Households with hard floors want them washed every day without doing it themselves. They need a battery robot that mops with a turning roller, finds its own way, in the dark too, and returns to its dock. It must not fall down stairs, wet a carpet or push hard against furniture. Clean and dirty water stay apart. The user refills, empties and takes out the roller without tools and without turning the robot over.

It works indoors among water, detergent, hair and grit. It is a middle-priced product, and cost matters at every piece.

The maker is a household-appliance firm with its own moulding shop, toolroom and assembly lines. Its suppliers cover machining, sheet metal, casting, forging, sintering, extrusion, blow moulding, thermoforming, wire, rubber, textiles, motors and electronics.

| Target | Value |
|---|---|
| Yearly volume | 50,000 |
| Length and width | 380 mm at most |
| Height, to pass under furniture | 135 mm at most |
| Mass without water | 5 kg at most |
| Run time per charge | 2 h, at a mean draw of 35 W |
| Floor per charge and filling | 60 m² |
| Clean water carried | 350 ml or more |
| Dirty water before emptying | 100 ml or more |
| Unwashed strip along the wall it follows | 50 mm at most |
| Door sills | 12 mm |
| Safety | IEC 60335-1 and 60335-2-10 |

It uses the firm's existing dock. Two sprung contacts, 76 mm between centres, meet the robot's underside 10 mm above the floor and 53 mm behind its front edge. They give 20 V and 1.8 A. The dock's infrared beacon is 60 mm high.

**Design reasoning**

## Three things that share one weight

At 4.5 kg the robot weighs 44 N. The tyres need part of that for grip, the roller needs part to scrub, and some must rest on the caster, or the nose lifts. The worst cases are backing on a wet floor with a full tank, climbing a sill, and the whole weight on one wheel.

## Where the roller goes

A round body turns on the spot without catching furniture. A wall across it, just behind the wheels, divides a dry tub in front from a wet tunnel behind. Caster, battery and main board lie in front; roller and tanks lie behind.

| Choice | Taken | Other way, and why it loses |
|---|---|---|
| Roller's place | 62 mm behind the wheel axis | Ahead of it: two 30 mm tyres then run over the washed floor |
| Roller's motor | Inside the tube; roller 252.5 mm long | End to end: a 71 mm motor leaves about 181 mm |
| Taking it out | Drawer to the right | Hatch below: the robot is turned over with its water |
| Wheels | Sprung arms | Fixed axle: wheels and caster carry all, so a pile worn by 1 mm hangs 1 mm clear |
| Finding the way | Turning lidar | Upward camera: 18 mm lower, but blind in the dark |

The roller is set toward the right wall. It ends 132.5 mm from the centre there and 120 mm on the left, where its drive is held.

## Tyres that take only their share

Each wheel arm is 56 mm long and pivots ahead of the wheel. A tension spring pulls its 41 mm horn. The spring (0.9 mm wire, 37 coils) gives 0.68 N/mm × 26.7 mm = 18 N, so the tyre gets 18 × 41/56 = 13 N, and about 14 N with the arm's own weight. The remaining 16 N rests on roller and caster. Two steel blocks of 20 × 48 × 28 mm (0.21 kg each) beside the caster balance the roller drive and tanks.

Backing with a full tank is tightest: I estimate 9.4 N of grip against 7.7 N of roller drag. That asks 7.7/2 × 0.027 = 0.10 N m per wheel. The drive is rated at 0.15 N m and peaks at 0.6. Three 43:11 stages give 59.7:1, which turns 6400 rpm into 107 rpm, or 0.30 m/s.

If the whole weight rests on one wheel, with a full tank, the axle is bent by 48 N × 10.5 mm, or 41 MPa at 5 mm diameter; drops add to this and are to be tested. The ball bearing sees 48 × 35.5/25 = 68 N, well within a 685's static rating of about 250 N.

The last gear pair is the weak link. At 0.6 N m its teeth carry 0.6/0.0129 = 47 N, about 50 MPa in acetal (4.6 mm face, form factor 0.33). Acetal yields at about 65 MPa, less when warm, so the controller cuts off a wheel that stands still under power for 0.5 s; repeated stalls are to be tested, and the current limit lowered if teeth fail.

## A motor wrapped in a wet roller

Floor drag is greatest when backing: 7.7 N × 0.027 m = 0.21 N m. The gear motor is rated at 0.35 N m and 300 rpm, which leaves 0.14 N m for scraper and seal, whose drag is to be measured. It is cut off at 0.8 N m.

It draws 1.5 A × 14.4 V = 21.6 W and delivers 11 W, so 10.6 W of heat must leave a closed tube. A zinc sleeve, a thermal pad and fins lead it out. I expect about 70 °C, to be tested; a thermistor slows the motor from 80 °C.

A lip seal and a rubber bung keep water out. A three-vaned dog drives splines in the tube. The right end snaps onto a cap that runs on a ball bearing in the drawer.

## Water in, dirt out

A small pump feeds twelve 0.6 mm nozzles over the roller. A strainer with 0.5 mm holes protects them. The pump's outlet valve opens at 5 kPa. The tank stands at most 30 mm (0.3 kPa) above the nozzles, so it doesn't drain at rest.

The scraper's edge lies 25.5 mm from the axis of a roller of 27 mm radius and so presses 1.5 mm into the pile. Scraper and chute fall 20° toward the waste tank's lip.

The fresh tank holds about 10,900 mm² × 37 mm = 400 ml, less some 70 ml for the latch recess, plus 192 × 34 × 15.7 mm = 100 ml in its nose: about 430 ml.

## Touching, not pushing

The bumper floats on four pegs in fan-shaped slots. It gives 4 mm straight back or up to 40° aslant, and a leaf spring returns it. Its switches trip with the lever between 9.9 and 11.5 mm; the stop presses it to 9.2 mm. Four drop sensors watch for stairs, an ultrasonic sensor finds carpet, and a switch above each arm notices lifting.

## Materials and processes

At 50,000 a year steel moulds pay, so most pieces are injection moulded, with 0.6° of draft on most walls over 3 mm high.

| Pieces | Material | Process, and what it asks |
|---|---|---|
| Chassis, upper frame, bottom cover | PC-ABS V0, for flame resistance | Moulded; 3 mm walls, ribs 2.4 mm at the root |
| Outer walls, hood, retainer | PC-ABS | Moulded; 2.8 mm outer walls, slides for windows |
| Tanks, black top and its two buttons | PC | Moulded; polished where seen, but the waste tank is frosted; detergent can crack stressed PC, so welds and clips need a soak test |
| Wheel boxes, gear cases and covers, end carrier | PA6-GF30 | Moulded; the arms' pivot bores drilled |
| Gears, dog, water socket, comb | Acetal | Moulded; gates off the running faces |
| Hubs, water bar, keys | ABS | Moulded |
| Roller tube and pile | ABS; microfibre | Extruded and sawn; cut and welded to a sleeve |
| Motor sleeve | Zinc | Die cast, seat milled, painted |
| Axles, caster stem | Stainless 304 | Cold headed; the axles' bearing seats ground |
| Pinions | Brass | Turned and hobbed |
| Scraper, rail; leaf spring | Stainless 304; 301 | Stamped |
| Charging pads | Brass, nickel plated | Stamped and formed |
| Counterweights | Mild steel, zinc plated | Sawn bar |
| Tyres; bung; fill plug | NR; EPDM; silicone | Pressed |
| Edge strips | TPE | Moulded |

Motors, pump, lidar, battery, sensors, bearings, lip seal and O-rings are bought.

## Power and leads

Eight 18650 cells give 14.4 V × 5.2 Ah = 75 Wh. Plugs sit at the main board's edge. The right sensor lead has eight poles and the wheel lead beside it seven, so they can't be swapped. Leads to lidar, keys and wheel modules have service loops. Silicone hoses of 3 × 5 mm bend at 8 mm radius.

## Building and opening it

Wheel modules, drawer and tanks are built aside. The chassis takes caster, water parts, roller drive, pump, wheel modules and board. The fresh tank is then pushed in for a leak test while everything lies open. The upper frame follows with lidar and key board, then the left wall, the bumper, the black top, the battery and the bottom cover. The drawer, which carries the right wall, and the waste tank are pushed in last.

For service, nine screws free the bottom cover and the battery behind it. Four more free a wheel module. The frame is screwed from below and comes off with its top plate on.

## Verdicts

| Target | Verdict |
|---|---|
| 380 mm plan | Met: 339 mm |
| 135 mm height | Met: 118 mm |
| 5 kg | Met: 4.5 kg |
| 2 h at 35 W | To be tested: 75/35 = 2.1 h at the cells' full nominal capacity; no reserve for ageing, for which 3 Ah cells must replace the 2.6 Ah ones |
| 60 m² | To be tested; 0.2525 m × 0.30 m/s sweeps 545 m² in 2 h before overlaps and turns; 390 ml of water gives 6.5 ml/m², and the waste tank takes back 1.9 |
| 350 ml clean | Met: about 430 ml, some 40 ml below the pump's reach |
| 100 ml dirty | To be tested; estimate 115 ml at the sensor's level |
| 50 mm wall strip | 36.5 mm plus the following gap, which must stay under 13 mm; to be tested |
| 12 mm sills | To be tested: they pass under the skirt and meet a belly sloping 14.5°, which must slide up, since the caster wheel's radius is only 11 mm. That alone would lift the nose only 12 − 10 = 2 mm; a square edge would then meet the wheel 1 mm under its axle, where each newton on it asks √(11² − 1²)/1 = 11 N of push. So three runners under the caster's body form a ramp ahead of the wheel, down to 4 mm above the floor. It slopes 32.5° and, at a friction of 0.3, asks tan(32.5° + 16.7°) = 1.2 N for each newton. The edge then meets the wheel 11 − 4 = 7 mm under its axle, where each newton asks √(11² − 7²)/7 = 1.2 N of push. With about half of the 16 N on the caster that is 8 × 1.2 = 10 N; the tyres, which run ahead of the wet roller, should grip a dry floor with about 0.6 × 28 = 17 N. The tyres' own climb isn't shown: an edge 27 − 12 = 15 mm under their axle asks a grip of √(27² − 15²)/15 = 1.5, not 0.6; deeper tread blocks that hook over the edge must give it, as wheels large enough wouldn't fit |
| Dock | Met: pads 76 mm apart at 10 mm, 53 mm behind the front edge, receiver at 60 mm |
| Stairs | To be tested: no drop sensor looks back, so it may back only over floor just crossed |
| Carpets | Not met: the one sensor sits 71 mm right of the middle and misses a carpet under the left half; a second must be added there |
| Not pushing hard | To be tested: the leaf asks about 3 N, but 0.30 m/s uses up its 4 mm in 13 ms, so the robot must slow near what the lidar sees |
| No tools, no turning over | Met, given about 280 mm free on the right |
| Safety standards | To be tested |
| 50,000 a year | Moulds and dies suit it; cavities and cycle times are to be worked out |
| Cost | Not costed; quotes must come before release |

These weak spots stay open. Wet grip is thin in reverse: it must be measured, and the wheel springs stiffened if it slips. The waste tank holds about a quarter of the fresh water, so a floor that gives much back stops the robot early; then the tank must grow or the dose shrink. The bumper needs more force from square to the side than from the front; its slots must widen if that proves hard. The counterweights add 0.42 kg that does nothing else.

design.py (build123d, millimetres) builds the pieces and their assembly, and ends with product, the parts list, where each made piece names the folder of its shop programs. Its other words: bodies: what moves as one, the first standing still; joins: how the copies of a body hold; joints: a tree, each at 0 in the pose drawn; stops: copies that meet at the end of a range; couples: gears, screws, belts and cables; followers: pushed along until they touch; rolls: how it runs on the floor; springs: their two ends; cables: drawn only; order: each copy with the way it comes from, and how far; show: about six seconds of the product at work; along: threaded on before the wire is fixed; pushed: stays until it is moved on; bends: pressed aside as the other moves; yearly: how many are made in a year; spec: the ratings, loads, sizes and flows of such a product; drives: what moves each axis; tools: tool points with their payload. Part 1 of 4:

FILE: design.py
"""Roller floor-mopping robot. It drives toward -y; +x is its left side."""

import math

from build123d import *


DRAFT = 0.6  # degrees, on every moulded wall over 3 mm high
WALL = 3  # chassis, frame, cover and wheel boxes
SKIN = 2.8  # white outer walls
THIN = 2  # fresh tank and small mouldings
RIB = 2.4  # at the root
SEAM = 0.3
BIG, SMALL = 2.9, 2.2  # tapping screws
PILOT = {BIG: 2.3, SMALL: 1.7}
CLEAR = {BIG: 3.3, SMALL: 2.5}


def polar(r, angle, centre=(0, 0)):
    return (centre[0] + r * math.cos(math.radians(angle)), centre[1] + r * math.sin(math.radians(angle)))


def both(*places):
    """Each place on the left side, and its twin on the right."""
    return [(side * x, y) for x, y in places for side in (1, -1)]


# Outer wall, shared by bumper, side panels and fresh tank
BODY_R, SKIRT_Z = 169, 22
LEAN = math.tan(math.radians(3))
SHOULDER_Z, SHOULDER_R = 95.5, 13
CREST_R, CREST_Z = 156.2, 100.4
RIM_R, RIM_Z = 152.8, 96.3
PLATE_R, DECK_Z, TOP_Z = 145.5, 96.5, 98.5
PANEL_Y, PANEL_EDGE_R = 9.5, 3  # front edge of the side panels
APRON_R, APRON_END = 162, 33.5  # the drawer's front carries on the belly; it ends short of the bosses, which its slide can't pass
SEAM_X, SEAM_Y, SEAM_ANGLE = 110, 95, 20  # the tanks' seam, and where it turns back across the rim
PANEL_BOSS_R, PANEL_BOSS_Y = 158.5, (38, 64)
PANEL_SCREWS = [(math.sqrt(PANEL_BOSS_R**2 - y**2), y) for y in PANEL_BOSS_Y]

# Belly
BELLY_Z = 10
BELLY = [(137, BELLY_Z), (159, 15.7), (166, 18), (BODY_R, 21.7)]
COVER_Y = 30  # rear edge of the bottom cover
COVER_SCREWS = [*both((62, 17), (58, -101), (145, 8)), (13, 17), (65, -32)]
TAIL_SCREW = (131, 88)
PAD, PAD_T = 18, 0.4
PAD_H, PAD_WING, PAD_HOLE_X = 5.4, 6.5, 12.6
PADS = both((38, -117))
PAD_SCREWS, PAD_PEGS = (both((PADS[0][0] + way * PAD_HOLE_X, PADS[0][1])) for way in (1, -1))
WELL_BACK = 25.5  # rear edge of the wheel openings, 2 clear of the swinging tyre
CLIFFS = [(143, -74), (143, -106), (150, -25), (150, -155)]  # radius and bearing
CLIFF_L, CLIFF_W, CLIFF_Z = 24, 9, 16
CARPET, CARPET_D = (-71, -109), 12.5
SPEAKER, SPEAKER_D = (-25, -26), 28
LABEL_W, LABEL_L, LABEL_Y = 104, 28, -59

# Bumper
BUMPER_END, BUMPER_RAKE = 2.5, 3.2  # its ends at the skirt, and how far they lean forward up to the shoulder
BUMPER_TRAVEL, BUMPER_FAN = 4, 40  # it gives so far in any direction up to that angle from straight back
BUMPER_ROOM_Y = BUMPER_END + BUMPER_TRAVEL + 0.5
STRIP_END, STRIP_Z, STRIP_R = -21, 30, 170.2
RETAINER_Z, RETAINER_R = 18.5, 159.3
RETAINER_GAP = 1.1  # over the bottom cover's rim
BUMPER_BOSS_R, BUMPER_BOSS_D, BUMPER_BOSS_Z = 163.7, 4.6, 30
BUMPER_BOSSES = [-4, -33, -58, -80, -100, -122, -147, -176]
GUIDE_PEGS, GUIDE_PEG_D = both((148, -22), (72, -130)), 5
WINDOW_L, WINDOW_H = 28, 15
WINDOWS = [(-90, 60), (-165, 48.5)]  # bearing and height
LEAF_Y, LEAF_Z, LEAF_H, LEAF_T, LEAF_BEND_R = -155.8, 31, 8, 0.5, 2.4
LEAF_ROOT, LEAF_ARM, LEAF_ANGLE, LEAF_TAB_W, LEAF_TAB_L, LEAF_SEAT_Z = 14, 49.3, 4, 22, 12, 42
LEAF_SCREWS = both((7, -149.3))
BUMP_SWITCHES, BUMP_SWITCH_R, BUMP_SWITCH_Z = (-55, -125), 152.7, 33
SWITCH_PITCH, SWITCH_H = 9.5, 6.4  # subminiature lever switch, 19.8 x 10.2
LEVER_FREE, LEVER_HOME = 11.8, 9.2  # its raised lever's tip from the line of its holes, free and at the stops; it trips at 10.7 +-0.8

# Chassis and frame
HULL_R, FLOOR_Z, SPLIT_Z = 154.5, 22.5, 63
FLOOR_TOP = FLOOR_Z + WALL
TUNNEL_Y, ROOF_Z = 29.9, 66
ROOF_TOP = ROOF_Z + WALL
LEDGE_Z = 93.8  # the rims lie on it
BATTERY, BATTERY_Y = (132, 38, 38), -68
FRAME_SCREWS, ROOF_SCREWS = both((84, -98), (48, 19.5)), both((107, 88.8))
BOARD_W, BOARD_L, BOARD_T, BOARD_Y, BOARD_Z = 120, 100, 1.6, -80, 58
BOARD_HOLES = both((54, 44), (54, -44))
WIRE_HOLES, ROOF_WIRE_HOLE = both((88, -112)), (141, 52)  # each passes its leads' plugs
PACK_LEAD_Y, PACK_SOCKET, PACK_SOCKET_L, PACK_SOCKET_W = -78, (99, -89.5), 14, 7  # the pack plugs in beside its bay, from below
# Two steel blocks beside the caster balance roller drive and tanks: they keep the nose down on a sill, and the weight on the tyres.
WEIGHT, WEIGHTS, WEIGHT_SCREW_Y, WEIGHT_THREAD = (20, 48, 28), both((37, -118)), 16, 9
SENSOR_W, SENSOR_H, RECEIVER_Z = 30, 17, 46
# Ribs of the left half, each from (x, y) to (x, y).
FLOOR_RIBS = [(0, -46, 0, 28), (24, -8, 24, 28), (48, -8, 48, 28), (54, -46, 54, -8), (-1, -8, 62, -8), (-1, 8, 62, 8), (54, -142.5, 54, -90),
    (54, -98, 84, -98), (54, -124, 75.2, -124), (69, -82, 128.5, -82), (54, -111, 79, -111), (74, -124, 74, -82), (36, -8, 36, 28)]
BELLY_RIBS = [(0, -46, 0, 23), (38, -46, 38, 23), (48, -46, 48, 14), (-1, -8, 70, -8), (-1, 8, 70, 8)]
DECK_RIBS = [(60, -150, 60, -26), (84, -135, 84, 24), (118, -105, 118, 24), (42, -36, 155, -36), (42, -75, 140, -75), (-1, -118, 105, -118), (72, 2, 155, 2),
    (84, 24, 155, 24), (42, -55, 150, -55), (60, -98, 125, -98), (72, -17, 155, -17), (104, -118, 104, 24), (135, -75, 135, 24)]
FLOOR_RIB_Z, DECK_RIB_Z = 54, 81

# Top
PANEL_R, PANEL_END, RING_Y, RING_R, RING_IN = 46, -79.5, -81.5, 28, 21.3
KEY_HALF, KEY_TRAVEL = 19, 0.3  # degrees, mm
WELL_R, WELL_Z = 31, 93
RING_PEGS = both((19.5, 0))
KEY_STEM_R = (RING_R + RING_IN) / 2
KEY_STEMS = [(0, -KEY_STEM_R), (0, KEY_STEM_R)]
LAMPS = [(0, 0), (0, 12), (0, -12), (12, 0), (-12, 0)]
KEY_BOARD_W, KEY_BOARD_L, KEY_BOARD_Z, TACT_H = 76, 62, 83.4, 4.3
KEY_BOARD_HOLES = both((32, 22), (32, -22))
CAP_R, CAP_Z, CAP_TOP, BADGE_R, BADGE_T = 38.5, 108, 118.2, 35.3, 0.5
COLLAR_R, COLLAR_TOP, GUARD_Z = 40.8, 100.3, 87.5
POSTS, POST_W = (-90, 30, 150), 5
GUARD_SCREWS = [polar(45.5, a) for a in (90, 210, 330)]
LIDAR_SCREWS, LIDAR_Z, LIDAR_MOTOR = both((25, 42), (25, -42)), 82, (-54, -10)
BELT_Z, BELT_D, HEAD_PULLEY_R, MOTOR_PULLEY_R = 84.4, 1.6, 28, 4
BUTTON_R, BUTTON_BEARING, BUTTON_W, BUTTON_L, BUTTON_TOP, BUTTON_T = 128.5, 157.5, 24, 39, 98.2, 2.6
BUTTON = polar(BUTTON_R, BUTTON_BEARING)
TANK_BUTTON_W, TANK_BUTTON_Y, TANK_GRIP_Y = 43, 117, 129
TANK_SPRING_Y, TANK_PIVOT_Y, TANK_PIVOT_D, TANK_HOOK_Y = 123, 139.5, 2.6, 86  # the tank's button is a lever, hinged at its rear
BUTTON_TRAVEL, BUTTON_PEG_Z = 2.8, 90.2
TANK_SWING = math.degrees(math.asin(BUTTON_TRAVEL / (TANK_PIVOT_Y - TANK_HOOK_Y)))

# Wheels
TYRE_R, TYRE_W, RIM_OUT, RIM_IN, BLOCKS = 27, 30, 21, 19.2, 12
ARM_X, PIVOT_Y, PIVOT_Z, ARM_L = 112, -58, 30, 56
RISE, DROP = -2, 28  # degrees; on a level floor the arms float, so that the weight over their springs bears on the roller
WHEEL_Y = PIVOT_Y + math.sqrt(ARM_L**2 - (PIVOT_Z - TYRE_R) ** 2)
TYRE_MID = -17  # along the axle, from the gear case's back
MODULE, PINION, GEAR, SHIFT, BACKLASH = 0.6, 11, 43, 0.4, 0.1
CENTRES = MODULE * (PINION + GEAR) / 2
TRAIN = (35, 15, 5)  # lines of centres, from the wheel toward the motor
SECOND = polar(CENTRES, TRAIN[0])
FIRST = polar(CENTRES, TRAIN[1], SECOND)
MOTOR = polar(CENTRES, TRAIN[2], FIRST)
MOTOR_SCREWS = [polar(8.5, TRAIN[2] + a, MOTOR) for a in (90, -90)]  # face of a size 370 motor
CASE_H, CASE_WALL, CASE_R = 17.5, 1.8, 16
CAN_R, CAN_L, CAN_SEAL_D, CAN_SEAL_T = 14.5, 35.8, 28, 0.3  # the arm's housing round motor and encoder, and the film that shuts its end
CASE_SCREWS = [(15, -9), (-4.5, 16.3), (44, 0)]
FIRST_Z, SECOND_Z, OUTPUT_Z, GEAR_W, CLUSTER_H = 3, 7.6, 12.2, 4, 9.2
PINION_W, PINION_PLAY, SHAFT_D, SHAFT_FLAT = 4.4, 0.02, 2.3, 0.85  # slid on the motor's flatted shaft with retaining compound
HORN_L, HORN_W, HORN_ANGLE, HORN_H = 41, 7, 85, 10
HORN_SHOULDER, HORN_TIP_R, HOOK_PIN_R = 37, 2.6, 1.7
PIN_STEP_Z, PIN_BARB_Z, PIN_BARB_W, PIN_BARB_R = 5.2, 6.6, 2, 2.8  # they keep the spring's hook on its pin
SHUT_OFF = 3  # degrees, on the core under that barb
AXLE_D, KNURL_D, JOURNAL_D, AXLE_END, AXLE_TOP, BEARING_Z = 5, 4.6, 4, -26, 20, -9
AXLE_SEAT_D = 5.005  # k5 for bearing 685
KNURLS = [(TYRE_MID - 3.5, TYRE_MID + 3.5), (OUTPUT_Z, OUTPUT_Z + 4.5)]  # straight knurls carry the torque into hub and gear
PIVOT_BORE = 4.1
BOX_IN, BOX_OUT, BOX_FRONT, BOX_BACK, BOX_TOP = 72, 137, -67, 26, 63
BOX_SCREWS = [(84, -71), (112, -71), (67.5, 0), (141.5, -38)]
SPRING_X, SPRING_Z, SPRING_Y = 118, 71, 14
SPRING_PEG_Y, SPRING_PEG_R = SPRING_Y + 1.6, 1.5
MOTOR_WIRE_HOLE = (80, -42)

# Caster and tail wheel
CASTER, CASTER_R, CASTER_TRAIL, CASTER_WHEEL_R, CASTER_WHEEL_W = (0, -120), 20.8, 5, 11, 20
CASTER_RAMP_Z = 4  # a sill's edge leaves the ramp at this height, and meets the wheel well under its axle
DOME_Z, STEM_D, STEM_Z, STEM_GROOVE_Z = 34, 4, 24.6, 50.2
STEM_SHOULDER_D, STEM_SHOULDER_Z, STEM_TIP_D = 3.2, 47, 2  # the chassis rests on this small greased shoulder, so that the caster swivels lightly
STEM_COLLAR_D, STEM_COLLAR_H = 7, 1.2  # passes the weight into the caster's body
CASTER_TOP = DOME_Z - STEM_COLLAR_H - 0.4  # the collar turns clear of the dome
STEM_SEAT_D = STEM_D + 0.06  # knurled, and pressed into the caster's body
STEM_GROOVE_D, STEM_GROOVE_W, STEM_TOP = 1.5, 0.5, STEM_GROOVE_Z + 1.8  # for clip DIN 6799 1.5
TAIL_Y, TAIL_Z, TAIL_R, TAIL_W = 127, 11.5, 5.5, 9

# Roller and its drawer
ROLLER_Y, ROLLER_R, PILE_T = 60, 27, 5
ROLLER_FROM, ROLLER_TO = -132.5, 120
TUBE_R, TUBE_IN, SPLINE_R, SPLINE_W = ROLLER_R - PILE_T, 19.8, 18.3, 2.4
DETENT_Z, DETENT_D, BARB_W, BARB_R = ROLLER_FROM + 11.5, 5, 3, 20.4  # the tube snaps off its cap for washing
END_BEARING_Z = ROLLER_FROM + 1.5
SLEEVE_END, GEARBOX_FACE, GEARBOX_SCREWS, SLEEVE_ARM_END = 122, 46, [(11, 0), (-11, 0)], 75
DOG_Z, DOG_L, DOG_PIN_Z, DOG_PIN_D, DOG_PIN_L, VANE_T = 20, 12, 24.25, 2.5, 14, 3.2
SLEEVE_SCREWS, ARM_SCREW = [(131, 40), (131, 68)], (94, 55.3)
SLEEVE_PEGS, SLEEVE_PEG_D, SLEEVE_FINS = [(130.5, 54), (80, 60)], 4, (-26, -14.2, -9.2, -2.8, 2.2)
SLEEVE_BORE_R, BUNG_SQUEEZE, BUNG_L = 15.1, 0.4, 7  # the bung holds against the warm air in the sleeve
SLEEVE_HUB_R = 8.2  # clears the heads of the gearbox screws
SEAT_LEAD = 0.5  # a side, at 30 degrees
SEAT_D, SEAT_MOUTH, SEAT_FLOOR = 12.99, GEARBOX_FACE - 12.5, GEARBOX_FACE - WALL  # N7 for bearing 686 and lip seal 6 x 13 x 4
HOOD_R, HOOD_Z, HOOD_FROM, HOOD_TO = 29.5, 41, -135.5, 119
RAIL_Y, RAIL_W, RAIL_T, RAIL_Z, RAIL_TO = 72.5, 19, 1.5, 62.2, 66
RAIL_SCREWS = [(x, RAIL_Y) for x in (-118, -30, 58)]
HOOKS, HOOK_L = (-84, -38, 8, 54), 14
# The scraper's pressure lays the rail on the rear hooks' walls, the rear runner and the front hooks' ledges; the play is at the other faces
RAIL_SEAT = 0.05
HOOK_PLAY, RUNNER_PLAY, LEDGE_PLAY = (RAIL_SEAT, SEAM), (RAIL_SEAT, SEAM), (0.2, RAIL_SEAT)  # rear, front
# Scraper and chute fall toward the waste tank's mouth, and the chute's ends also toward the middle
FALL, END_FALL = 20, 4  # degrees
SCRAPER_SCREWS, SCRAPER_SEAT_Z = [(x, 90.3) for x in (-89, -29, 31, 91)], 34.4
SCRAPER_T, SCRAPER_W, SCRAPER_Y, SCRAPER_HOLE, HOOD_BACK = 0.8, 12, 82, 3, 93.8
CHUTE_Y, CHUTE_Z, CHUTE_END, CHUTE_BACK, CHUTE_X, COMB_T = 86.3, 33.6, 92.4, 94.8, 103, 1.6
COMB_FROM, COMB_TO, TOOTH_TIP, COMB_GATE = ROLLER_FROM - 1.3, HOOD_TO + 0.3, (83.6, 38.4), (-8, 90.5)
CATCH_X, CATCH_Y, CATCH_W, CATCH_T, CATCH_GUIDE_Z = -120.5, 39, 7.6, 3, 85
CATCH_STEM_Y = CATCH_Y - 5.5
DRAWER_MAGNET, DRAWER_MAGNET_Z = (-20, 57), 58.4
CLIP_X = -119  # where the hood's clip shows in the rail's rear edge
STRIP_FROM, STRIP_TO, STRIP_CLIPS = -134, 118, (-90, -38, 14, 66)
STRIP_PEGS = both((25, 27.8), (70, 27.8))

# Water
BAR_Y, BAR_FROM, BAR_TO, BAR_Z, BAR_W = 41, -108, 112, 59.5, 10
NOZZLES = [(-103 + 19 * k, BAR_Y) for k in range(12)]
NOZZLE_D, STRAINER_D = 0.6, 0.5  # the nozzles throttle seven times as much as the bar, so that all give alike
BAR_SCREWS, BAR_INLET = [(-60, 50), (12, 50)], (107, BAR_Y)
PUMP_X, PUMP_Y, PUMP_Z, PUMP_PORT = 88, 46, 81, 5
PUMP_SCREWS = [(45, 30.7), (78, 30.7)]
VALVE_X, VALVE_Z, VALVE_LIFT, ELBOW_Y, RISER_X = 84, 57, 2, 81.5, 114
GLAND_Y, GLAND_W, GLAND_D, SOCKET_MOUTH = 90, 2.6, 11.1, SEAM_Y - 0.7  # for an O-ring 7.5 x 2, squeezed 21%
SOCKET_BORE = 9  # the spigot floats in it on the O-ring alone
KEEPER_PILOT, KEEPER_RAMP, KEEPER_SHEAR = 0.4, 0.45, 0.22  # the seal keeper's shear weld: two lengths, and what melts away a side
SOCKET_SCREWS = [(VALVE_X - 11, 89), (VALVE_X + 11, 89)]
PUMP_PAD, BATTERY_PAD = (18, 18, 1.2, 2), (100, 20, 2, 2)  # length, width, thickness, corner
HOSE_D, HOSE_BORE, HOSE_BEND = 5, 3, 8

# Tanks
TANK_R, TANK_Y, TANK_Z, TANK_TOP = 162.3, 96.3, 48, 87  # with its nose it holds 430 ml
NOSE_X, NOSE_Y, NOSE_Z = 98, 62, ROOF_TOP + SEAM
RECESS_X, RECESS_Y, RECESS_Z = 40, 134.5, 72
LEDGE_FROM, LEDGE_TO = 98.8, 155  # the waste tank's guide
DIRECTOR_H = 0.35  # energy directors of the ultrasonic welds, which melt away
FILLER, FILLER_L, FILLER_W = (62, 79), 40, 14
TOOL, TOOL_L, TOOL_W = (-52, 79), 76, 12
WASTE_TOP, WASTE_RIM, WASTE_NOSE_X, WASTE_NOSE_Y, WASTE_LIP_Z = 47, 44.6, 108, 87.4, 29
WASTE_WALL, WASTE_IN, WASTE_BARB_Z = 2.2, 165.9, 33  # at the rim; the lid's barbs lie above the lip
TANK_MAGNET = (14, 105.4)
MOUNT_Z, MOUNT_X, MOUNT_SEAT_Z, MOUNT_SCREWS = 54, 36, WASTE_TOP - 1.5, both((29, 146), (29, 108))
LATCH_Y, LATCH_W, LATCH_L, LATCH_Z, TOOTH_Y = 150, 40, 22, 60, 139.5
FULL_SENSOR_Z = (20, 28)  # 115 ml stand at about 24, under the lip at 29
EMPTY_SENSOR_Z = (VALVE_Z - 3, VALVE_Z + 7)  # it trips at its middle, while water still covers the outlet
SKIDS, RAMPS = both((90, 101)), both((45, 123))


# ---------------------------------------------------------------- outlines


def shape(*corners):
    """A polygon; a third number rounds that corner."""
    with BuildSketch() as outline:
        ordered = [c[:2] for c in corners]
        area = sum(a[0] * b[1] - a[1] * b[0] for a, b in zip(ordered, ordered[1:] + ordered[:1]))
        Polygon(*(ordered if area > 0 else ordered[::-1]), align=None)
        for x, y, radius in (c for c in corners if len(c) == 3):
            fillet(outline.vertices().sort_by_distance((x, y, 0))[0], radius)
    return outline.sketch


def disc(radius, at=(0, 0), bore=0):
    with BuildSketch() as outline:
        with Locations(at):
            Circle(radius)
            if bore:
                Circle(bore, mode=Mode.SUBTRACT)
    return outline.sketch


def rect(x0, x1, y0, y1, radius=0):
    return shape(*((x, y, radius) if radius else (x, y) for x, y in ((x0, y0), (x1, y0), (x1, y1), (x0, y1))))


def oblong(length, width, at=(0, 0), angle=0):
    with BuildSketch() as outline:
        with Locations(at):
            SlotOverall(length, width, rotation=angle)
    return outline.sketch


def flatted(radius, flat):
    """A circle with a flat toward +y."""
    return disc(radius) & rect(-20, 20, -20, flat)


def wrap(*circles):
    """The outline of a band drawn round circles (x, y, r), given anticlockwise."""
    pairs = list(zip(circles, circles[1:] + circles[:1]))
    ways = [math.degrees(math.atan2(b[1] - a[1], b[0] - a[0]) - math.acos((a[2] - b[2]) / math.dist(a[:2], b[:2]))) for a, b in pairs]
    with BuildSketch() as outline:
        with BuildLine():
            for (a, b), way, following in zip(pairs, ways, ways[1:] + ways[:1]):
                Line(polar(a[2], way, a), polar(b[2], way, b))
                CenterArc(b[:2], b[2], way, (following - way) % 360)
        make_face()
    return outline.sketch


def fan(r):
    """All that a circle of radius r sweeps in the bumper's retainer: a sector that opens toward -y."""
    left, right = (polar(BUMPER_TRAVEL, -90 + way * BUMPER_FAN) for way in (-1, 1))
    with BuildSketch() as outline:
        with BuildLine():
            CenterArc((0, 0), r, BUMPER_FAN, 180 - 2 * BUMPER_FAN)
            Line(polar(r, 180 - BUMPER_FAN), polar(r, 180 - BUMPER_FAN, left))
            CenterArc(left, r, 180 - BUMPER_FAN, 90)
            CenterArc((0, 0), r + BUMPER_TRAVEL, 270 - BUMPER_FAN, 2 * BUMPER_FAN)
            CenterArc(right, r, BUMPER_FAN - 90, 90)
            Line(polar(r, BUMPER_FAN, right), polar(r, BUMPER_FAN))
        make_face()
    return outline.sketch


def toothed(teeth, shift):
    """A spur gear's outline, 20 degree involute, with a tooth on +x."""
    pitch, alpha = MODULE * teeth / 2, math.radians(20)
    base, root, tip = pitch * math.cos(alpha), pitch - (1.25 - shift) * MODULE, pitch + (1 + shift) * MODULE
    involute = lambda a: math.tan(a) - a
    thickness = MODULE * (math.pi / 2 + 2 * shift * math.tan(alpha)) - BACKLASH / 2
    half = lambda r: math.degrees(thickness / (2 * pitch) + involute(alpha) - involute(math.acos(min(base / r, 1))))
    flank = [root, (root + tip) / 2, tip] if root > base else [base, (2 * base + tip) / 3, tip]
    with BuildLine() as tooth:
        for way in (-1, 1):
            ThreePointArc(*(polar(r, way * half(r)) for r in flank))
            if root < base:
                Line(polar(root, way * half(root)), polar(base, way * half(root)))
        Line(polar(tip, -half(tip)), polar(tip, half(tip)))
        Line(polar(root, half(root)), polar(root, 360 / teeth - half(root)))
    face = Face(Wire([edge.rotate(Axis.Z, 360 * k / teeth) for k in range(teeth) for edge in tooth.edges()]))
    return face if face.normal_at().Z > 0 else -face


def behind_seam(gap):
    """The plan of all that lies more than gap behind the tanks' seam."""
    far = polar(90, SEAM_ANGLE, (SEAM_X, SEAM_Y + gap))
    return shape((-SEAM_X, SEAM_Y + gap), (SEAM_X, SEAM_Y + gap), far, (far[0], 200), (-far[0], 200), (-far[0], far[1]))


def wall_r(z):
    return BODY_R - (z - SKIRT_Z) * LEAN


def belly_z(r):
    for (r0, z0), (r1, z1) in zip([(0, BELLY_Z), *BELLY], BELLY):
        if r <= r1:
            return z0 + (z1 - z0) * (r - r0) / (r1 - r0)


def wall_inside(foot):
    """The corners of the white wall's inner face, from its flange down."""
    shoulder = SHOULDER_Z - 1.35
    return [(RIM_R + 1, RIM_Z - THIN, 2), (CREST_R + 0.4, CREST_Z - 2.8, 0.8), (wall_r(shoulder) - SKIN, shoulder, SHOULDER_R - SKIN), (wall_r(foot) - SKIN, foot)]


def wall_section(foot):
    outside = [(wall_r(foot), foot), (wall_r(SHOULDER_Z), SHOULDER_Z, SHOULDER_R), (CREST_R, CREST_Z, 1), (RIM_R, RIM_Z, 1.5), (PLATE_R + SEAM, RIM_Z)]
    return shape(*outside, (PLATE_R + SEAM, RIM_Z - THIN), *wall_inside(foot))


def belly_section():
    rim = 2.5  # the dish thins where the bumper's retainer passes over it
    inside = [(BODY_R - rim, BELLY[-1][1]), (164.6, 19.9), (BELLY[1][0], BELLY[1][1] + rim), (BELLY[0][0], BELLY_Z + WALL)]
    return shape((0, BELLY_Z), *BELLY, *inside, (0, BELLY_Z + WALL))


def apron_corners():
    (r, z), (knee_r, knee_z) = BELLY[1:3]
    return [(r, z), (knee_r, knee_z), (BODY_R, SKIRT_Z), (BODY_R - SKIN, SKIRT_Z), (knee_r - 1.4, knee_z + 1.9), (r, z + 2.5)]


def rib_plan(lines):
    bars = [rect(side * x0 - RIB / 2, side * x0 + RIB / 2, y0, y1) if x0 == x1 else rect(side * x0, side * x1, y0 - RIB / 2, y0 + RIB / 2) for x0, y0, x1, y1 in lines
        for side in (1, -1)]
    return bars[0] + bars[1:]


def facing(bearing, z=0):
    """A sketch plane that looks outward along a bearing, with its y upright."""
    return Plane(origin=(0, 0, z), x_dir=(*polar(1, bearing + 90), 0), z_dir=(*polar(1, bearing), 0))


ALONG_X = Plane.YZ  # sketch in (y, z), heights along x
ALONG_Y = Plane(origin=(0, 0, 0), x_dir=(-1, 0, 0), z_dir=(0, 1, 0))  # sketch in (-x, z), heights along y


# ---------------------------------------------------------------- features


def prisms(outline, z0, z1, at=((0, 0),), draft=None, plane=Plane.XY):
    """The outline at z0, drawn out to z1 and narrowing by its draft."""
    angle = DRAFT * (abs(z1 - z0) > 3.01) if draft is None else draft
    way, solids = Vector(0, 0, z1 - z0), []
    for face in outline.faces():
        solid = Solid.extrude(Pos(0, 0, z0) * face, way)
        if angle:
            sides = [f for f in solid.faces() if abs(f.normal_at().Z) < 0.5]
            solid = solid.draft(sides, Plane(origin=(0, 0, z0), z_dir=way), angle)
        solids += [plane.location * Pos(*place) * solid for place in at]
    return solids


def pad(outline, z0, z1, at=((0, 0),), draft=None, plane=Plane.XY, mode=Mode.ADD):
    add(prisms(outline, z0, z1, at, draft, plane), mode=mode)


def pocket(outline, z0, z1, at=((0, 0),), draft=None, plane=Plane.XY):
    """A pocket with its mouth at z0."""
    pad(outline, z0, z1, at, draft, plane, Mode.SUBTRACT)


def hole(d, z0, z1, at=((0, 0),), plane=Plane.XY):
    pocket(disc(d / 2), z0, z1, at, 0, plane)


def core_hole(d, z0, z1, at=((0, 0),), plane=Plane.XY):
    """A moulded hole, d across at its mouth z0, that narrows by the draft."""
    pocket(disc(d / 2), z0, z1, at, DRAFT, plane)


def turned(section, at=((0, 0),), plane=Plane.XY):
    """A section (r, z) revolved about z, with its seam toward +y."""
    solid = Solid.revolve(Plane.YZ * section.face(), 360, Axis.Z)
    return [plane.location * Pos(*place) * solid for place in at]


def spin(section, at=((0, 0),), plane=Plane.XY, mode=Mode.ADD):
    add(turned(section, at, plane), mode=mode)


def boss(at, root, tip, screw=BIG, depth=9.5):
    """Screw bosses with their drafted pilot holes and lead-ins."""
    way, r = math.copysign(1, tip - root), PILOT[screw] / 2 + 0.04
    floor, end = tip - way * depth, r - depth * math.tan(math.radians(DRAFT))
    pad(disc(screw + 0.35), root, tip, at)
    spin(shape((0, tip), (r + 0.3, tip), (r, tip - way * 0.5), (end, floor), (0, floor)), at, mode=Mode.SUBTRACT)


def tower(at, root, tip):
    """Tall screw bosses, cored out from behind the wall that they stand on."""
    way = math.copysign(1, tip - root)
    pad(disc(4.3), root, tip, at)
    pocket(disc(2.4), root - way * WALL, tip - way * 11, at)
    core_hole(PILOT[BIG] + 0.08, tip, tip - way * 9, at)


def director(plan, z):
    """The energy director of an ultrasonic weld: a 60 degree ridge along the middle of a thin wall's rim."""
    half = 0.6 * DIRECTOR_H + 0.02
    pad(plan(THIN / 2 - half) - plan(THIN / 2 + half), z, z + DIRECTOR_H, draft=30)


def grip_ribs(z, length, at, angle=0):
    """The half-round ribs that a finger feels on a button."""
    bead = Solid.revolve((oblong(length, 2.4) & rect(-50, 50, 0, 5)).face(), 180, Axis.X)
    add([Pos(x, y, z - 0.4) * Rot(0, 0, angle) * (bead & Pos(-50, -5, 0.3) * Solid.make_box(100, 10, 5)) for x, y in at])


# ---------------------------------------------------------------- body


def cover_seat(place):
    """The height at which a screw of the bottom cover bears."""
    return round(belly_z(math.hypot(*place)) + 2.7, 1)


def switch_holes(bearing):
    return [polar(way * SWITCH_PITCH / 2, bearing + 90, polar(BUMP_SWITCH_R, bearing)) for way in (1, -1)]


def hook_windows():
    """The openings in the roof through which the drawer's hooks are moulded."""
    return [rect(-HOOK_L / 2, HOOK_L / 2, *sorted((RAIL_Y + way * (RAIL_W / 2 + play), RAIL_Y + way * (RAIL_W / 2 - 3)))) for way, play in zip((1, -1), HOOK_PLAY)]


def wall_notches():
    """The notches in the chassis wall for leaf spring, sensors and bumper switches."""
    (front, _), (side, height) = WINDOWS
    notches = [(front, LEAF_TAB_W, LEAF_SEAT_Z - 0.5), (front, SENSOR_W, RECEIVER_Z), (side, SENSOR_W - 4, height - SENSOR_H / 2), *((b, 23, BUMP_SWITCH_Z) for b in BUMP_SWITCHES)]
    return [prisms(Rot(0, 0, bearing) * rect(HULL_R - 5, HULL_R + 4, -wide / 2 - 0.4, wide / 2 + 0.4), SPLIT_Z, sill)[0] for bearing, wide, sill in notches]


def catch_stem(grow):
    return rect(CATCH_X - CATCH_W / 2 - grow, CATCH_X + CATCH_W / 2 + grow, CATCH_STEM_Y - grow, CATCH_STEM_Y + CATCH_T + grow)

def make_chassis():
    length, width, height = BATTERY
    bay = lambda grow: rect(-length / 2 - grow, length / 2 + grow, BATTERY_Y - width / 2 - grow, BATTERY_Y + width / 2 + grow, 1 + grow)
    bay_top = BELLY_Z + WALL + height + 1.5
    weight = lambda grow: rect(-WEIGHT[0] / 2 - grow, WEIGHT[0] / 2 + grow, -WEIGHT[1] / 2 - grow, WEIGHT[1] / 2 + grow)
    cliff = lambda grow: rect(-CLIFF_L / 2 - grow, CLIFF_L / 2 + grow, 1.6, CLIFF_W / 2 + grow)
    opening = box_plan(-SEAM, BOX_BACK + SEAM)
    openings = opening + opening.mirror(Plane.YZ)
    with BuildPart() as chassis:
        # dry tub in front, roller tunnel behind
        pad(disc(HULL_R) & rect(-200, 200, -200, TUNNEL_Y), SPLIT_Z, FLOOR_Z)
        pocket(disc(HULL_R - WALL) & rect(-200, 200, -200, TUNNEL_Y - WALL), SPLIT_Z, FLOOR_TOP)
        pad(disc(HULL_R) & rect(-200, 200, TUNNEL_Y - WALL, TUNNEL_Y), SPLIT_Z, ROOF_Z)
        pad((disc(HULL_R) & rect(-200, 0, TUNNEL_Y - WALL, SEAM_Y)) + (disc(163) & rect(0, 200, TUNNEL_Y - WALL, SEAM_Y)), ROOF_Z, ROOF_TOP)
        pad(rect(-116, 118, SEAM_Y - WALL, SEAM_Y), ROOF_Z, TANK_Z)
        pocket(rect(VALVE_X - 16, VALVE_X + 16, SEAM_Y - 4, SEAM_Y + 2), TANK_Z - 1, ROOF_Z - 1.5)
        pad(rect(STRIP_FROM, -STRIP_FROM, TUNNEL_Y - WALL, TUNNEL_Y - 0.5), FLOOR_Z, BELLY_Z + WALL + THIN)
        # ribs, battery bay, caster dome and wheel openings
        pad(rib_plan(FLOOR_RIBS), FLOOR_TOP, FLOOR_RIB_Z)
        pad(rib_plan(BELLY_RIBS), FLOOR_Z, BELLY_Z + WALL)
        pad(bay(1 + WALL), FLOOR_TOP, bay_top + WALL)
        pad(bay(1 + WALL), FLOOR_Z, BELLY_Z + WALL)
        pocket(bay(1), BELLY_Z + WALL, bay_top)
        pad(disc(CASTER_R + 3.6, CASTER), FLOOR_TOP, DOME_Z + WALL)
        pocket(disc(CASTER_R + 1.2, CASTER), FLOOR_Z, DOME_Z)
        pad(disc(5.2, CASTER), DOME_Z + WALL, STEM_GROOVE_Z - 0.2)
        core_hole(STEM_D + 0.4, DOME_Z, STEM_SHOULDER_Z, [CASTER])
        core_hole(STEM_TIP_D + 0.2, STEM_SHOULDER_Z, STEM_GROOVE_Z, [CASTER])
        pocket(openings, FLOOR_Z, FLOOR_TOP)
        pad(rect(-1.5, 1.5, -1.2, 1.2), FLOOR_TOP, PIVOT_Z + 2, both((BOX_IN - 2, PIVOT_Y), (BOX_OUT + 2, PIVOT_Y)))  # keep the pivot pins in
        pad(disc(3.25), FLOOR_TOP, FLOOR_TOP + 5.5, both(*BOX_SCREWS))
        core_hole(PILOT[BIG] + 0.08, FLOOR_Z, FLOOR_TOP + 5.5, both(*BOX_SCREWS))
        # on the floor
        pad(disc(5.8), FLOOR_TOP, SPLIT_Z, FRAME_SCREWS)  # wells: the frame is screwed from below, and comes off with its top plate on
        pocket(disc(3.8), FLOOR_Z, SPLIT_Z - WALL, FRAME_SCREWS)
        hole(CLEAR[BIG], SPLIT_Z - WALL, SPLIT_Z, FRAME_SCREWS)
        pad(weight(2.4) - weight(0.4), FLOOR_TOP, FLOOR_TOP + 3, WEIGHTS)
        hole(3.4, FLOOR_Z, FLOOR_TOP, [(x, y + WEIGHT_SCREW_Y) for x, y in WEIGHTS])
        tower([(x, BOARD_Y + y) for x, y in BOARD_HOLES], FLOOR_TOP, BOARD_Z)
        boss(LEAF_SCREWS, FLOOR_TOP, LEAF_SEAT_Z, depth=LEAF_SEAT_Z - FLOOR_TOP)
        for notch in wall_notches():
            add(notch, mode=Mode.SUBTRACT)
        switch_posts = [p for b in BUMP_SWITCHES for p in switch_holes(b)]
        pad(disc(2.6), BUMP_SWITCH_Z, FLOOR_Z, switch_posts)
        core_hole(PILOT[SMALL] + 0.08, BUMP_SWITCH_Z, FLOOR_TOP - 0.5, switch_posts)
        pad(disc(SPEAKER_D / 2 + 1.7, SPEAKER, SPEAKER_D / 2 + 0.15), FLOOR_TOP, FLOOR_TOP + 3)
        hole(3, FLOOR_Z, FLOOR_TOP, [SPEAKER, *(polar(7, 60 * k, SPEAKER) for k in range(6))])
        for x, y in WIRE_HOLES:
            pocket(oblong(20, 9, (x, y), math.copysign(38, x)), FLOOR_Z, FLOOR_TOP)
        pocket(rect(length / 2, length / 2 + WALL + 2, PACK_LEAD_Y - 5, PACK_LEAD_Y + 5), BELLY_Z + WALL, FLOOR_Z - 1.5)
        pocket(rect(-PACK_SOCKET_L / 2 - 0.1, PACK_SOCKET_L / 2 + 0.1, -PACK_SOCKET_W / 2 - 0.1, PACK_SOCKET_W / 2 + 0.1), FLOOR_Z, FLOOR_TOP, [PACK_SOCKET])
        # under the floor
        for place in COVER_SCREWS:
            boss([place], FLOOR_Z, cover_seat(place) + THIN, depth=FLOOR_TOP - cover_seat(place) - THIN)
        pad(disc(GUIDE_PEG_D / 2), FLOOR_Z, RETAINER_Z + 0.2, GUIDE_PEGS)
        pad(rect(-0.8, 0.8, -5.5, 9), FLOOR_Z, SKIRT_Z - 0.8, GUIDE_PEGS)
        core_hole(2, FLOOR_TOP, RETAINER_Z + 2, GUIDE_PEGS)
        boss(PAD_SCREWS, FLOOR_Z, BELLY_Z + PAD_H + PAD_T, SMALL, 7)
        pad(disc(1.9), FLOOR_Z, BELLY_Z + PAD_H + PAD_T, PAD_PEGS)
        pad(disc(CLEAR[SMALL] / 2 - 0.05), BELLY_Z + PAD_H + PAD_T, BELLY_Z + PAD_H - 1.2, PAD_PEGS, 5)
        for place in CLIFFS:  # seats that locate the sensors before the cover goes on
            pad(at_cliff(*place) * (cliff(1.7) - cliff(0.1)) - openings, FLOOR_Z, CLIFF_Z + THIN + 0.5)
        pad(disc(CARPET_D / 2 + 1.7, CARPET, CARPET_D / 2 + 0.1) - rect(-100, CARPET[0], CARPET[1] - 2, CARPET[1] + 2), FLOOR_Z, FLOOR_Z - 5)
        # under the roof
        pad(ON_SEAM * rect(10, 19, -12, -2.5), ROOF_Z, ROOF_TOP)
        pad(ON_SEAM * (rect(10.6, 18.5, -5.4, -2.9) + rect(16, 18.5, -12, -2.9)), ROOF_Z, FULL_SENSOR_Z[0] + 1)  # carries the waste tank's sensor
        tower([TAIL_SCREW], ROOF_Z, cover_seat(TAIL_SCREW) + THIN)
        boss(SOCKET_SCREWS, ROOF_Z, VALVE_Z + 1)
        pad(rect(SLEEVE_ARM_END, SLEEVE_ARM_END + 9, ROLLER_Y - 6, ROLLER_Y + 5), ROOF_Z, ROOF_Z - 0.4)
        pad(disc(3.2, ARM_SCREW), ROOF_Z, ROOF_Z - 0.26)
        hole(CLEAR[BIG], ROOF_Z - 1, ROOF_TOP, [ARM_SCREW])
        peg = SLEEVE_PEG_D / 2
        spin(shape((0, ROOF_Z), (peg, ROOF_Z), (peg, ROOF_Z - 2.3), (peg - 0.4, ROOF_Z - 3), (0, ROOF_Z - 3)), SLEEVE_PEGS)  # set the roller's axis
        # runners over the rail, and hooks under it, each with a ramp toward the drawer's opening
        for way, window, beside, over, under in zip((1, -1), hook_windows(), HOOK_PLAY, RUNNER_PLAY, LEDGE_PLAY):
            y, edge, hook_z, runner_z = RAIL_Y + way * 4.2, RAIL_Y + way * (RAIL_W / 2 + beside), RAIL_Z - under, RAIL_Z + RAIL_T + over
            pad(shape((133, ROOF_Z), (125, runner_z), (-RAIL_TO, runner_z), (-RAIL_TO, ROOF_Z)), y - 0.8, y + 0.8, draft=0, plane=ALONG_Y)
            hooks = [(x, 0) for x in HOOKS]
            pad(rect(-HOOK_L / 2, HOOK_L / 2, edge, edge + way * 1.6), ROOF_Z, hook_z, hooks, 0)
            pad(rect(-HOOK_L / 2, HOOK_L / 2, RAIL_Y + way * (RAIL_W / 2 - 3), edge + way * 1.6), hook_z, hook_z - THIN, hooks)
            pocket(window, ROOF_Z, ROOF_TOP, hooks)
            ramps = Sketch([shape((HOOK_L / 2 - x, hook_z), (HOOK_L / 2 - x - 5, hook_z), (HOOK_L / 2 - x, hook_z - 1.5)) for x in HOOKS])
            pocket(ramps, RAIL_Y, edge, draft=0, plane=ALONG_Y)
        # on the roof
        pad(disc(3.25), ROOF_TOP, ROOF_TOP + 5, BAR_SCREWS + SLEEVE_SCREWS)
        core_hole(PILOT[BIG] + 0.08, ROOF_Z, ROOF_TOP + 5, BAR_SCREWS + SLEEVE_SCREWS)
        boss(PUMP_SCREWS, ROOF_TOP, PUMP_Z - 3, depth=10)
        pad(disc(2, BUTTON), ROOF_TOP, BUTTON_PEG_Z - BUTTON_TRAVEL)  # guides the button's spring and ends its travel
        pad(catch_stem(2.3), ROOF_TOP, CATCH_GUIDE_Z)  # guides the catch, with 0.15 of play at its tooth
        pocket(catch_stem(0.35), CATCH_GUIDE_Z, ROOF_Z)
        for x, _ in both((NOSE_X - 5, 0)):  # skids that carry the fresh tank's nose
            pad(shape((NOSE_Y + 3, ROOF_TOP), (NOSE_Y + 3, NOSE_Z), (SEAM_Y - 2, NOSE_Z), (SEAM_Y - 0.5, ROOF_TOP)), x - 1.5, x + 1.5, draft=0, plane=ALONG_X)
        hole(CLEAR[BIG], ROOF_Z, ROOF_TOP, ROOF_SCREWS + PANEL_SCREWS)
        hole(7, ROOF_Z, ROOF_TOP, [BAR_INLET, (RISER_X, ELBOW_Y)])
        hole(11, ROOF_Z, ROOF_TOP, [ROOF_WIRE_HOLE])
    return chassis.part


ON_SEAM = Pos(SEAM_X, SEAM_Y) * Rot(0, 0, SEAM_ANGLE)  # x runs outward along the tanks' seam, on the left


def cover_plan():
    front = disc(BELLY[1][0]) & rect(-200, 200, -200, BUMPER_ROOM_Y)
    rear = rect(-200, 200, BUMPER_ROOM_Y, COVER_Y) & (disc(APRON_R - SEAM) + rect(0, 200, 0, 200))
    return front + rear + (rect(SLEEVE_END - 1, 200, COVER_Y, 130) - behind_seam(-SEAM))


def motor_bulge(grow):
    """The blister in the bottom cover under the roller drive."""
    start = SLEEVE_END - 5 + grow
    section = shape((0, start), (20 + grow, start), (19.7 + grow, 134 + grow / 2, 14 + grow), (6, 151 + 1.6 * grow), (0, 151 + 1.6 * grow))
    return turned(section, [(ROLLER_Y, ROLLER_R)], ALONG_X)[0]


def at_cliff(radius, bearing):
    return Pos(*polar(radius, bearing)) * Rot(0, 0, bearing + 90)


def make_bottom_cover():
    inside = BELLY_Z + WALL
    air = Pos(0, 0, 1.1) * turned(shape((0, 0), (175, 0), (175, BELLY[-1][1]), *BELLY[::-1], (0, BELLY_Z)))[0]  # up to the middle of the wall
    cliff = lambda grow: Sketch([at_cliff(*c) * rect(-CLIFF_L / 2 - grow, CLIFF_L / 2 + grow, -CLIFF_W / 2 - grow, CLIFF_W / 2 + grow, 1.2) for c in CLIFFS])
    screws = [*COVER_SCREWS, TAIL_SCREW]
    with BuildPart() as cover:
        spin(belly_section())
        add(motor_bulge(SKIN) & air)
        add(motor_bulge(0), mode=Mode.SUBTRACT)
        pad(cover_plan(), 0, 30, draft=0, mode=Mode.INTERSECT)
        add([prisms(disc(5, place), inside - 2, cover_seat(place) + THIN)[0] - air for place in screws])
        add([prisms(disc(3.2, place), BELLY_Z - 1, cover_seat(place))[0] for place in screws], mode=Mode.SUBTRACT)
        hole(CLEAR[BIG], BELLY_Z, 30, screws)
        add([collar - air for collar in prisms(cliff(2.4), inside - 2, CLIFF_Z + THIN)])
        pocket(cliff(1), CLIFF_Z + THIN, CLIFF_Z, draft=15)
        pocket(cliff(-1.2), CLIFF_Z, BELLY_Z - 1, draft=-8)
        pocket(disc(BODY_R, bore=RETAINER_R - BUMPER_TRAVEL - SEAM) & rect(-200, 200, -200, BUMPER_ROOM_Y), RETAINER_Z, RETAINER_Z - RETAINER_GAP)  # the retainer's way
        for side in (1, -1):
            pocket(shape(*((side * x, y, 1) for x, y in ((78, WELL_BACK), (115, WELL_BACK), (115, 14), (136, 14), (136, -49), (100, -49), (100, -40), (78, -40)))), BELLY_Z - 1, inside + 3)
        hole(2 * CASTER_R + 2, BELLY_Z, inside + 3, [CASTER])
        pocket(rect(-PAD / 2 - 1, PAD / 2 + 1, -PAD / 2 - 1, PAD / 2 + 1), inside, BELLY_Z, PADS, 12)
        pocket(rect(-PAD / 2 - 2.2, PAD / 2 + 2.2, -PAD / 2 - 2.2, PAD / 2 + 2.2, 1.5), BELLY_Z, BELLY_Z + 0.4, PADS)
        pad(disc(CARPET_D / 2 + 2.6, CARPET, CARPET_D / 2 + 0.4), inside, inside + 2, draft=12)
        hole(CARPET_D - 2, BELLY_Z, inside, [CARPET])
        hole(2.4, BELLY_Z, inside, [SPEAKER])
        pocket(rect(-LABEL_W / 2, LABEL_W / 2, LABEL_Y - LABEL_L / 2, LABEL_Y + LABEL_L / 2, 3), BELLY_Z, BELLY_Z + 0.4)
        pad(disc(1.2), inside, inside + 1.9, STRIP_PEGS, 3)  # the roller strip is stretched over these
    return cover.part


def make_roller_strip():
    inside = BELLY_Z + WALL
    lip = shape((WELL_BACK, inside), (COVER_Y + SEAM, inside), (COVER_Y + 1, 9.5), (39, 4), (41.5, 4), (41.4, 4.6), (33, 10.6), (32.3, inside + THIN), (WELL_BACK, inside + THIN))
    clip = shape((COVER_Y + 1, 9.5), (COVER_Y + 2, 6), (39, 3.6), (39.5, 4), (39, 4.6), (COVER_Y + 2, 9.5))
    with BuildPart() as strip:
        pad(lip, STRIP_FROM, STRIP_TO, draft=0, plane=ALONG_X)
        for x in STRIP_CLIPS:
            pad(clip, x - 6, x + 6, draft=0, plane=ALONG_X)
        hole(2, inside, inside + THIN, STRIP_PEGS)
    return strip.part


def make_charging_pad():
    """Hat section; one wing lies on a peg of the chassis, and the other is screwed on with its lead."""
    t, half, r = PAD_T, PAD / 2, PAD_T
    right = [(half, 0, r + t), (half, PAD_H, r), (half + PAD_WING, PAD_H), (half + PAD_WING, PAD_H + t), (half - t, PAD_H + t, r + t), (half - t, t, r)]
    left = [(-c[0], *c[1:]) for c in right[::-1]]
    with BuildPart() as contact:
        pad(shape(*right, *left), -half, half, draft=0, plane=ALONG_Y)
        hole(CLEAR[SMALL], PAD_H, PAD_H + t, both((PAD_HOLE_X, 0)))
    return contact.part


def make_counterweight():
    width, length, height = WEIGHT
    with BuildPart() as block:
        pad(rect(-width / 2, width / 2, -length / 2, length / 2), 0, height, draft=0)
        hole(3, 0, WEIGHT_THREAD, [(0, WEIGHT_SCREW_Y)])
        hole(2.5, WEIGHT_THREAD, WEIGHT_THREAD + 2, [(0, WEIGHT_SCREW_Y)])
    return block.part


def deck_plan(inset):
    """The raised deck; in front it leaves room for the bumper's flange."""
    return disc(PLATE_R - BUMPER_TRAVEL - inset) + (disc(PLATE_R - 0.5 - inset) & rect(-200, 200, BUMPER_ROOM_Y + inset, 200))


ON_BUTTON = Rot(0, 0, BUTTON_BEARING) * Pos(BUTTON_R, 0)  # its length lies along the rim


def button_plan(grow):
    w, l = BUTTON_W / 2 + grow, BUTTON_L / 2 + grow
    return ON_BUTTON * rect(-w, w, -l, l, w - 1)


# Three pegs in slots that point at the turret keep the top plate centred, however it shrinks; its other two stand free in wide holes
CENTRING_PEGS, FREE_PEGS = [*both((100, -60)), (0, 54)], both((70, 20))
PANEL_PEGS = both((38, -48))
PEG_HOLE, PEG_ROOM = 3.2, 4.5  # close hole and slot's width; wide hole and slot's length
SERVICE_PORT = (54, 79)  # y and z of the opening behind the drawer's front


def service_port():
    return prisms(rect(-4, 4, -6, 6, 1), -190, -139, [SERVICE_PORT], 1, ALONG_X)[0]


def frame_section(wall):
    return [(0, LEDGE_Z - wall), (HULL_R - 4.5 - wall / 2, LEDGE_Z - wall), (HULL_R - 0.3 - wall, 88 - wall * 0.4), (HULL_R - wall, SPLIT_Z)]


def make_upper_frame():
    under, back = DECK_Z - WALL, SEAM_Y - SEAM
    r, ring = HULL_R, (0, RING_Y)
    bay = NOSE_X + 0.15
    with BuildPart() as frame:
        spin(shape(*frame_section(0), *frame_section(WALL)[::-1]))
        pad(deck_plan(0), LEDGE_Z, DECK_Z)
        pocket(deck_plan(WALL), LEDGE_Z - WALL, under)
        # bulkhead round the fresh tank's nose, and ribs
        bulkhead = shape((-bay, NOSE_Y - SEAM), (bay, NOSE_Y - SEAM), (bay, back + 1), (121, back + 1), (121, back - WALL), (bay + WALL, back - WALL),
            (bay + WALL, NOSE_Y - SEAM - WALL), (-bay - WALL, NOSE_Y - SEAM - WALL), (-bay - WALL, back - WALL), (-121, back - WALL), (-121, back + 1), (-bay, back + 1))
        room = turned(shape((0, 60), (r - 1, 60), (r - 1.5, 87), (r - 5, LEDGE_Z - 1), (143.5, LEDGE_Z - 1), (143, under + 1), (0, under + 1)))[0]
        add(prisms(bulkhead, under, ROOF_TOP)[0] & room)
        add(prisms(rib_plan(DECK_RIBS), under, DECK_RIB_Z)[0] & room)
        pocket(rect(-200, 200, back, 200), DECK_Z, SPLIT_Z - 1, draft=-DRAFT)
        pocket(rect(-200, 200, TUNNEL_Y - WALL - SEAM, 200), SPLIT_Z - 1, ROOF_TOP)
        pocket(rect(-SENSOR_W / 2 - SEAM, SENSOR_W / 2 + SEAM, -r - 2, -r + 6), SPLIT_Z - 1, WINDOWS[0][1] + SENSOR_H / 2 + 0.1)
        add(service_port(), mode=Mode.SUBTRACT)
        # screw bosses
        tower(FRAME_SCREWS, under, SPLIT_Z)
        tower(ROOF_SCREWS, under, ROOF_TOP)
        boss(LIDAR_SCREWS, under, LIDAR_Z, depth=12)
        boss(GUARD_SCREWS, under, GUARD_Z + THIN, SMALL, 5.8)
        boss([(x, RING_Y + y) for x, y in KEY_BOARD_HOLES], under, KEY_BOARD_Z + BOARD_T, SMALL, 8)
        # openings for turret, keys, button and tank latch
        hole(2 * COLLAR_R + 2 * SEAM, under, DECK_Z)
        pad(disc(WELL_R + THIN, ring), under, WELL_Z - THIN)
        pocket(disc(WELL_R, ring), DECK_Z, WELL_Z)
        hole(4, WELL_Z - THIN, WELL_Z, [(x, RING_Y + y) for x, y in KEY_STEMS + LAMPS])
        hole(2.6, WELL_Z - THIN, WELL_Z, [(x, RING_Y + y) for x, y in RING_PEGS])
        pocket(button_plan(SEAM), DECK_Z, LEDGE_Z - WALL - 1, draft=-DRAFT)
        pocket(rect(-6.3, 6.3, 85.7, 91.2), under, DECK_Z)
        hole(PEG_HOLE, under, DECK_Z, PANEL_PEGS)
        hole(PEG_ROOM, under, DECK_Z, FREE_PEGS)
        for x, y in CENTRING_PEGS:
            pocket(oblong(PEG_ROOM, PEG_HOLE, (x, y), math.degrees(math.atan2(y, x))), under, DECK_Z)
    return frame.part


def oblong_plan(grow):
    return oblong(2 * (PANEL_R + grow) - PANEL_END, 2 * (PANEL_R + grow), (0, PANEL_END / 2), 90)


def break_top(part, size=0.4):
    chamfer(part.faces().filter_by(Plane.XY).sort_by(Axis.Z)[-1].edges(), size)


def make_top_plate():
    with BuildPart() as plate:
        pad(disc(PLATE_R) & rect(-200, 200, -200, SEAM_Y - SEAM / 2), DECK_Z, TOP_Z)
        pocket(oblong_plan(SEAM), DECK_Z, TOP_Z)
        break_top(plate)
        pocket(button_plan(SEAM + 0.1), DECK_Z, TOP_Z)
        pad(disc(1.5), DECK_Z, DECK_Z - 2.5, FREE_PEGS + CENTRING_PEGS)
    return plate.part


def make_control_panel():
    with BuildPart() as panel:
        pad(oblong_plan(0), DECK_Z, TOP_Z)
        hole(2 * COLLAR_R + 2 * SEAM, DECK_Z, TOP_Z)
        hole(2 * RING_R + SEAM, DECK_Z, TOP_Z, [(0, RING_Y)])
        break_top(panel)
        pad(disc(1.5), DECK_Z, DECK_Z - 2.5, PANEL_PEGS)
    return panel.part


def key_sector(grow):
    """The wedge that a key takes out of the ring, toward -y."""
    tip = grow / math.sin(math.radians(KEY_HALF))
    return shape((0, tip), polar(45, -90 - KEY_HALF, (0, tip)), polar(45, -90 + KEY_HALF, (0, tip)))


def make_key_ring():
    gaps = [key_sector(SEAM / 2), Rot(0, 0, 180) * key_sector(SEAM / 2)]
    flange = WELL_Z + 1.4
    with BuildPart() as ring:
        pad(disc(WELL_R - 0.3, bore=17), WELL_Z, flange, draft=1)
        pad(disc(WELL_R - 0.9, bore=RING_IN - 0.08) - gaps, flange, DECK_Z, draft=1)
        pad(disc(RING_R, bore=RING_IN) - [key_sector(0.22), Rot(0, 0, 180) * key_sector(0.22)], DECK_Z, TOP_Z, draft=1)
        pocket(disc(WELL_R - 2.6, bore=RING_IN + 1.7) - [key_sector(2), Rot(0, 0, 180) * key_sector(2)], WELL_Z, DECK_Z - 1.4, draft=1)
        hole(3.6, WELL_Z, flange, KEY_STEMS)
        pad(disc(1.2), WELL_Z, WELL_Z - 1.8, RING_PEGS)
    return ring.part


def make_key():
    with BuildPart() as key:
        pad(disc(RING_R, bore=RING_IN) & key_sector(-SEAM / 2), DECK_Z - SEAM, TOP_Z)
        pad(disc(WELL_R - 0.9, bore=RING_IN) & key_sector(-SEAM / 2), DECK_Z - 1.4, DECK_Z - SEAM)  # clear of the panel, so that it never holds the switch down
        pad(disc(1.6, KEY_STEMS[0]), DECK_Z - 1.4, KEY_BOARD_Z + BOARD_T + TACT_H)
    return key.part


def make_icon_window():
    with BuildPart() as window:
        pad(disc(RING_IN - SEAM / 2), WELL_Z + 1.4, TOP_Z)
        pocket(disc(RING_IN - 2), WELL_Z + 1.4, TOP_Z - 1.6)
    return window.part


def make_turret_guard():
    flare = CAP_R + 0.4  # the collar lies outside the cap, so that the mould needs no slide
    foot = COLLAR_TOP - 8  # of the posts' gussets
    with BuildPart() as guard:
        spin(shape((0, CAP_TOP - BADGE_T), (BADGE_R + 0.15, CAP_TOP - BADGE_T), (BADGE_R + 0.15, CAP_TOP), (CAP_R - 0.2, CAP_TOP, 1.6), (CAP_R, CAP_Z),
            (CAP_R - 2.3, CAP_Z), (CAP_R - 2.5, CAP_TOP - WALL), (0, CAP_TOP - WALL)))
        spin(shape((flare - 0.2, COLLAR_TOP), (COLLAR_R - 0.2, COLLAR_TOP, 0.8), (COLLAR_R, GUARD_Z), (flare, GUARD_Z)))
        band = turned(shape((CAP_R - 2.3, CAP_Z), (CAP_R, CAP_Z), (flare + 0.3, COLLAR_TOP - 2), (flare + 0.3, foot), (flare - 0.4, foot), (CAP_R - 2, COLLAR_TOP - 1)))[0]
        for bearing in POSTS:
            add(band & prisms(Rot(0, 0, bearing) * rect(30, 45, -POST_W / 2, POST_W / 2), CAP_Z, foot, draft=2)[0])
        for x, y in GUARD_SCREWS:
            pad(oblong(14, 8, (x * 0.935, y * 0.935), math.degrees(math.atan2(y, x))) - disc(flare + 0.5), GUARD_Z, GUARD_Z + THIN)
        hole(CLEAR[SMALL], GUARD_Z, GUARD_Z + THIN, GUARD_SCREWS)
    return guard.part


def make_badge():
    with BuildPart() as badge:
        pad(disc(BADGE_R), 0, BADGE_T)
    return badge.part


def apron_plan():
    return rect(-190, -100, PANEL_Y, APRON_END) - disc(APRON_R)

def side_panel(side, seat):
    """A side panel, with two bosses that end at the height of its seat. The right one has an apron."""
    sector = rect(side * 60, side * 190, PANEL_Y, 125) - behind_seam(-SEAM)
    room = turned(shape((0, 0), (BODY_R - 1, 0), (wall_r(88) - 1, 88), (161.5, 95.6), (CREST_R + 0.3, CREST_Z - 1.8), (RIM_R + 0.5, RIM_Z - 1), (0, RIM_Z - 1)))[0]
    places = [(side * x, y) for x, y in PANEL_SCREWS]
    x0, y0 = side * (BODY_R - PANEL_EDGE_R - 0.1), PANEL_Y + PANEL_EDGE_R - 0.15
    corner = rect(x0, x0 + side * 6, PANEL_Y - 1, y0) - disc(PANEL_EDGE_R, (x0, y0))
    with BuildPart() as panel:
        spin(wall_section(SKIRT_Z))
        pad(sector, SKIRT_Z, CREST_Z + 1, mode=Mode.INTERSECT)
        if side < 0:
            add(turned(shape(*apron_corners()))[0] & prisms(apron_plan(), SKIRT_Z, BELLY_Z)[0])
        add(Solid.extrude(Pos(0, 0, SKIRT_Z) * corner.face(), Vector(-side * LEAN, 0, 1) * (SHOULDER_Z - SKIRT_Z)), mode=Mode.SUBTRACT)
        for x, y in places:
            web = Rot(0, 0, math.degrees(math.atan2(y, x))) * rect(PANEL_BOSS_R, BODY_R, -0.9, 0.9)
            add(prisms(disc(3.2, (x, y)) + web, CREST_Z, seat)[0] & room)
        core_hole(PILOT[BIG] + 0.1, seat, seat + 25, places)
    return panel.part


def wall_core(foot):
    """The room inside the white wall, reaching a little into it."""
    corners = [(r + 0.05, z + 0.05, *radius) for r, z, *radius in wall_inside(foot - 2)]
    return turned(shape((0, corners[-1][1]), (0, corners[0][1]), *corners))[0]


def make_left_panel():
    return side_panel(1, ROOF_TOP)


def make_drawer_front():
    return side_panel(-1, RAIL_Z + RAIL_T)


# ---------------------------------------------------------------- bumper


def window_cut(bearing, z):
    """A sensor window with its wide chamfer."""
    inner = wall_r(z) - SKIN - 1.5
    return prisms(oblong(WINDOW_L - 2, WINDOW_H - 2), inner, inner + 7, draft=-40, plane=facing(bearing, z))[0]
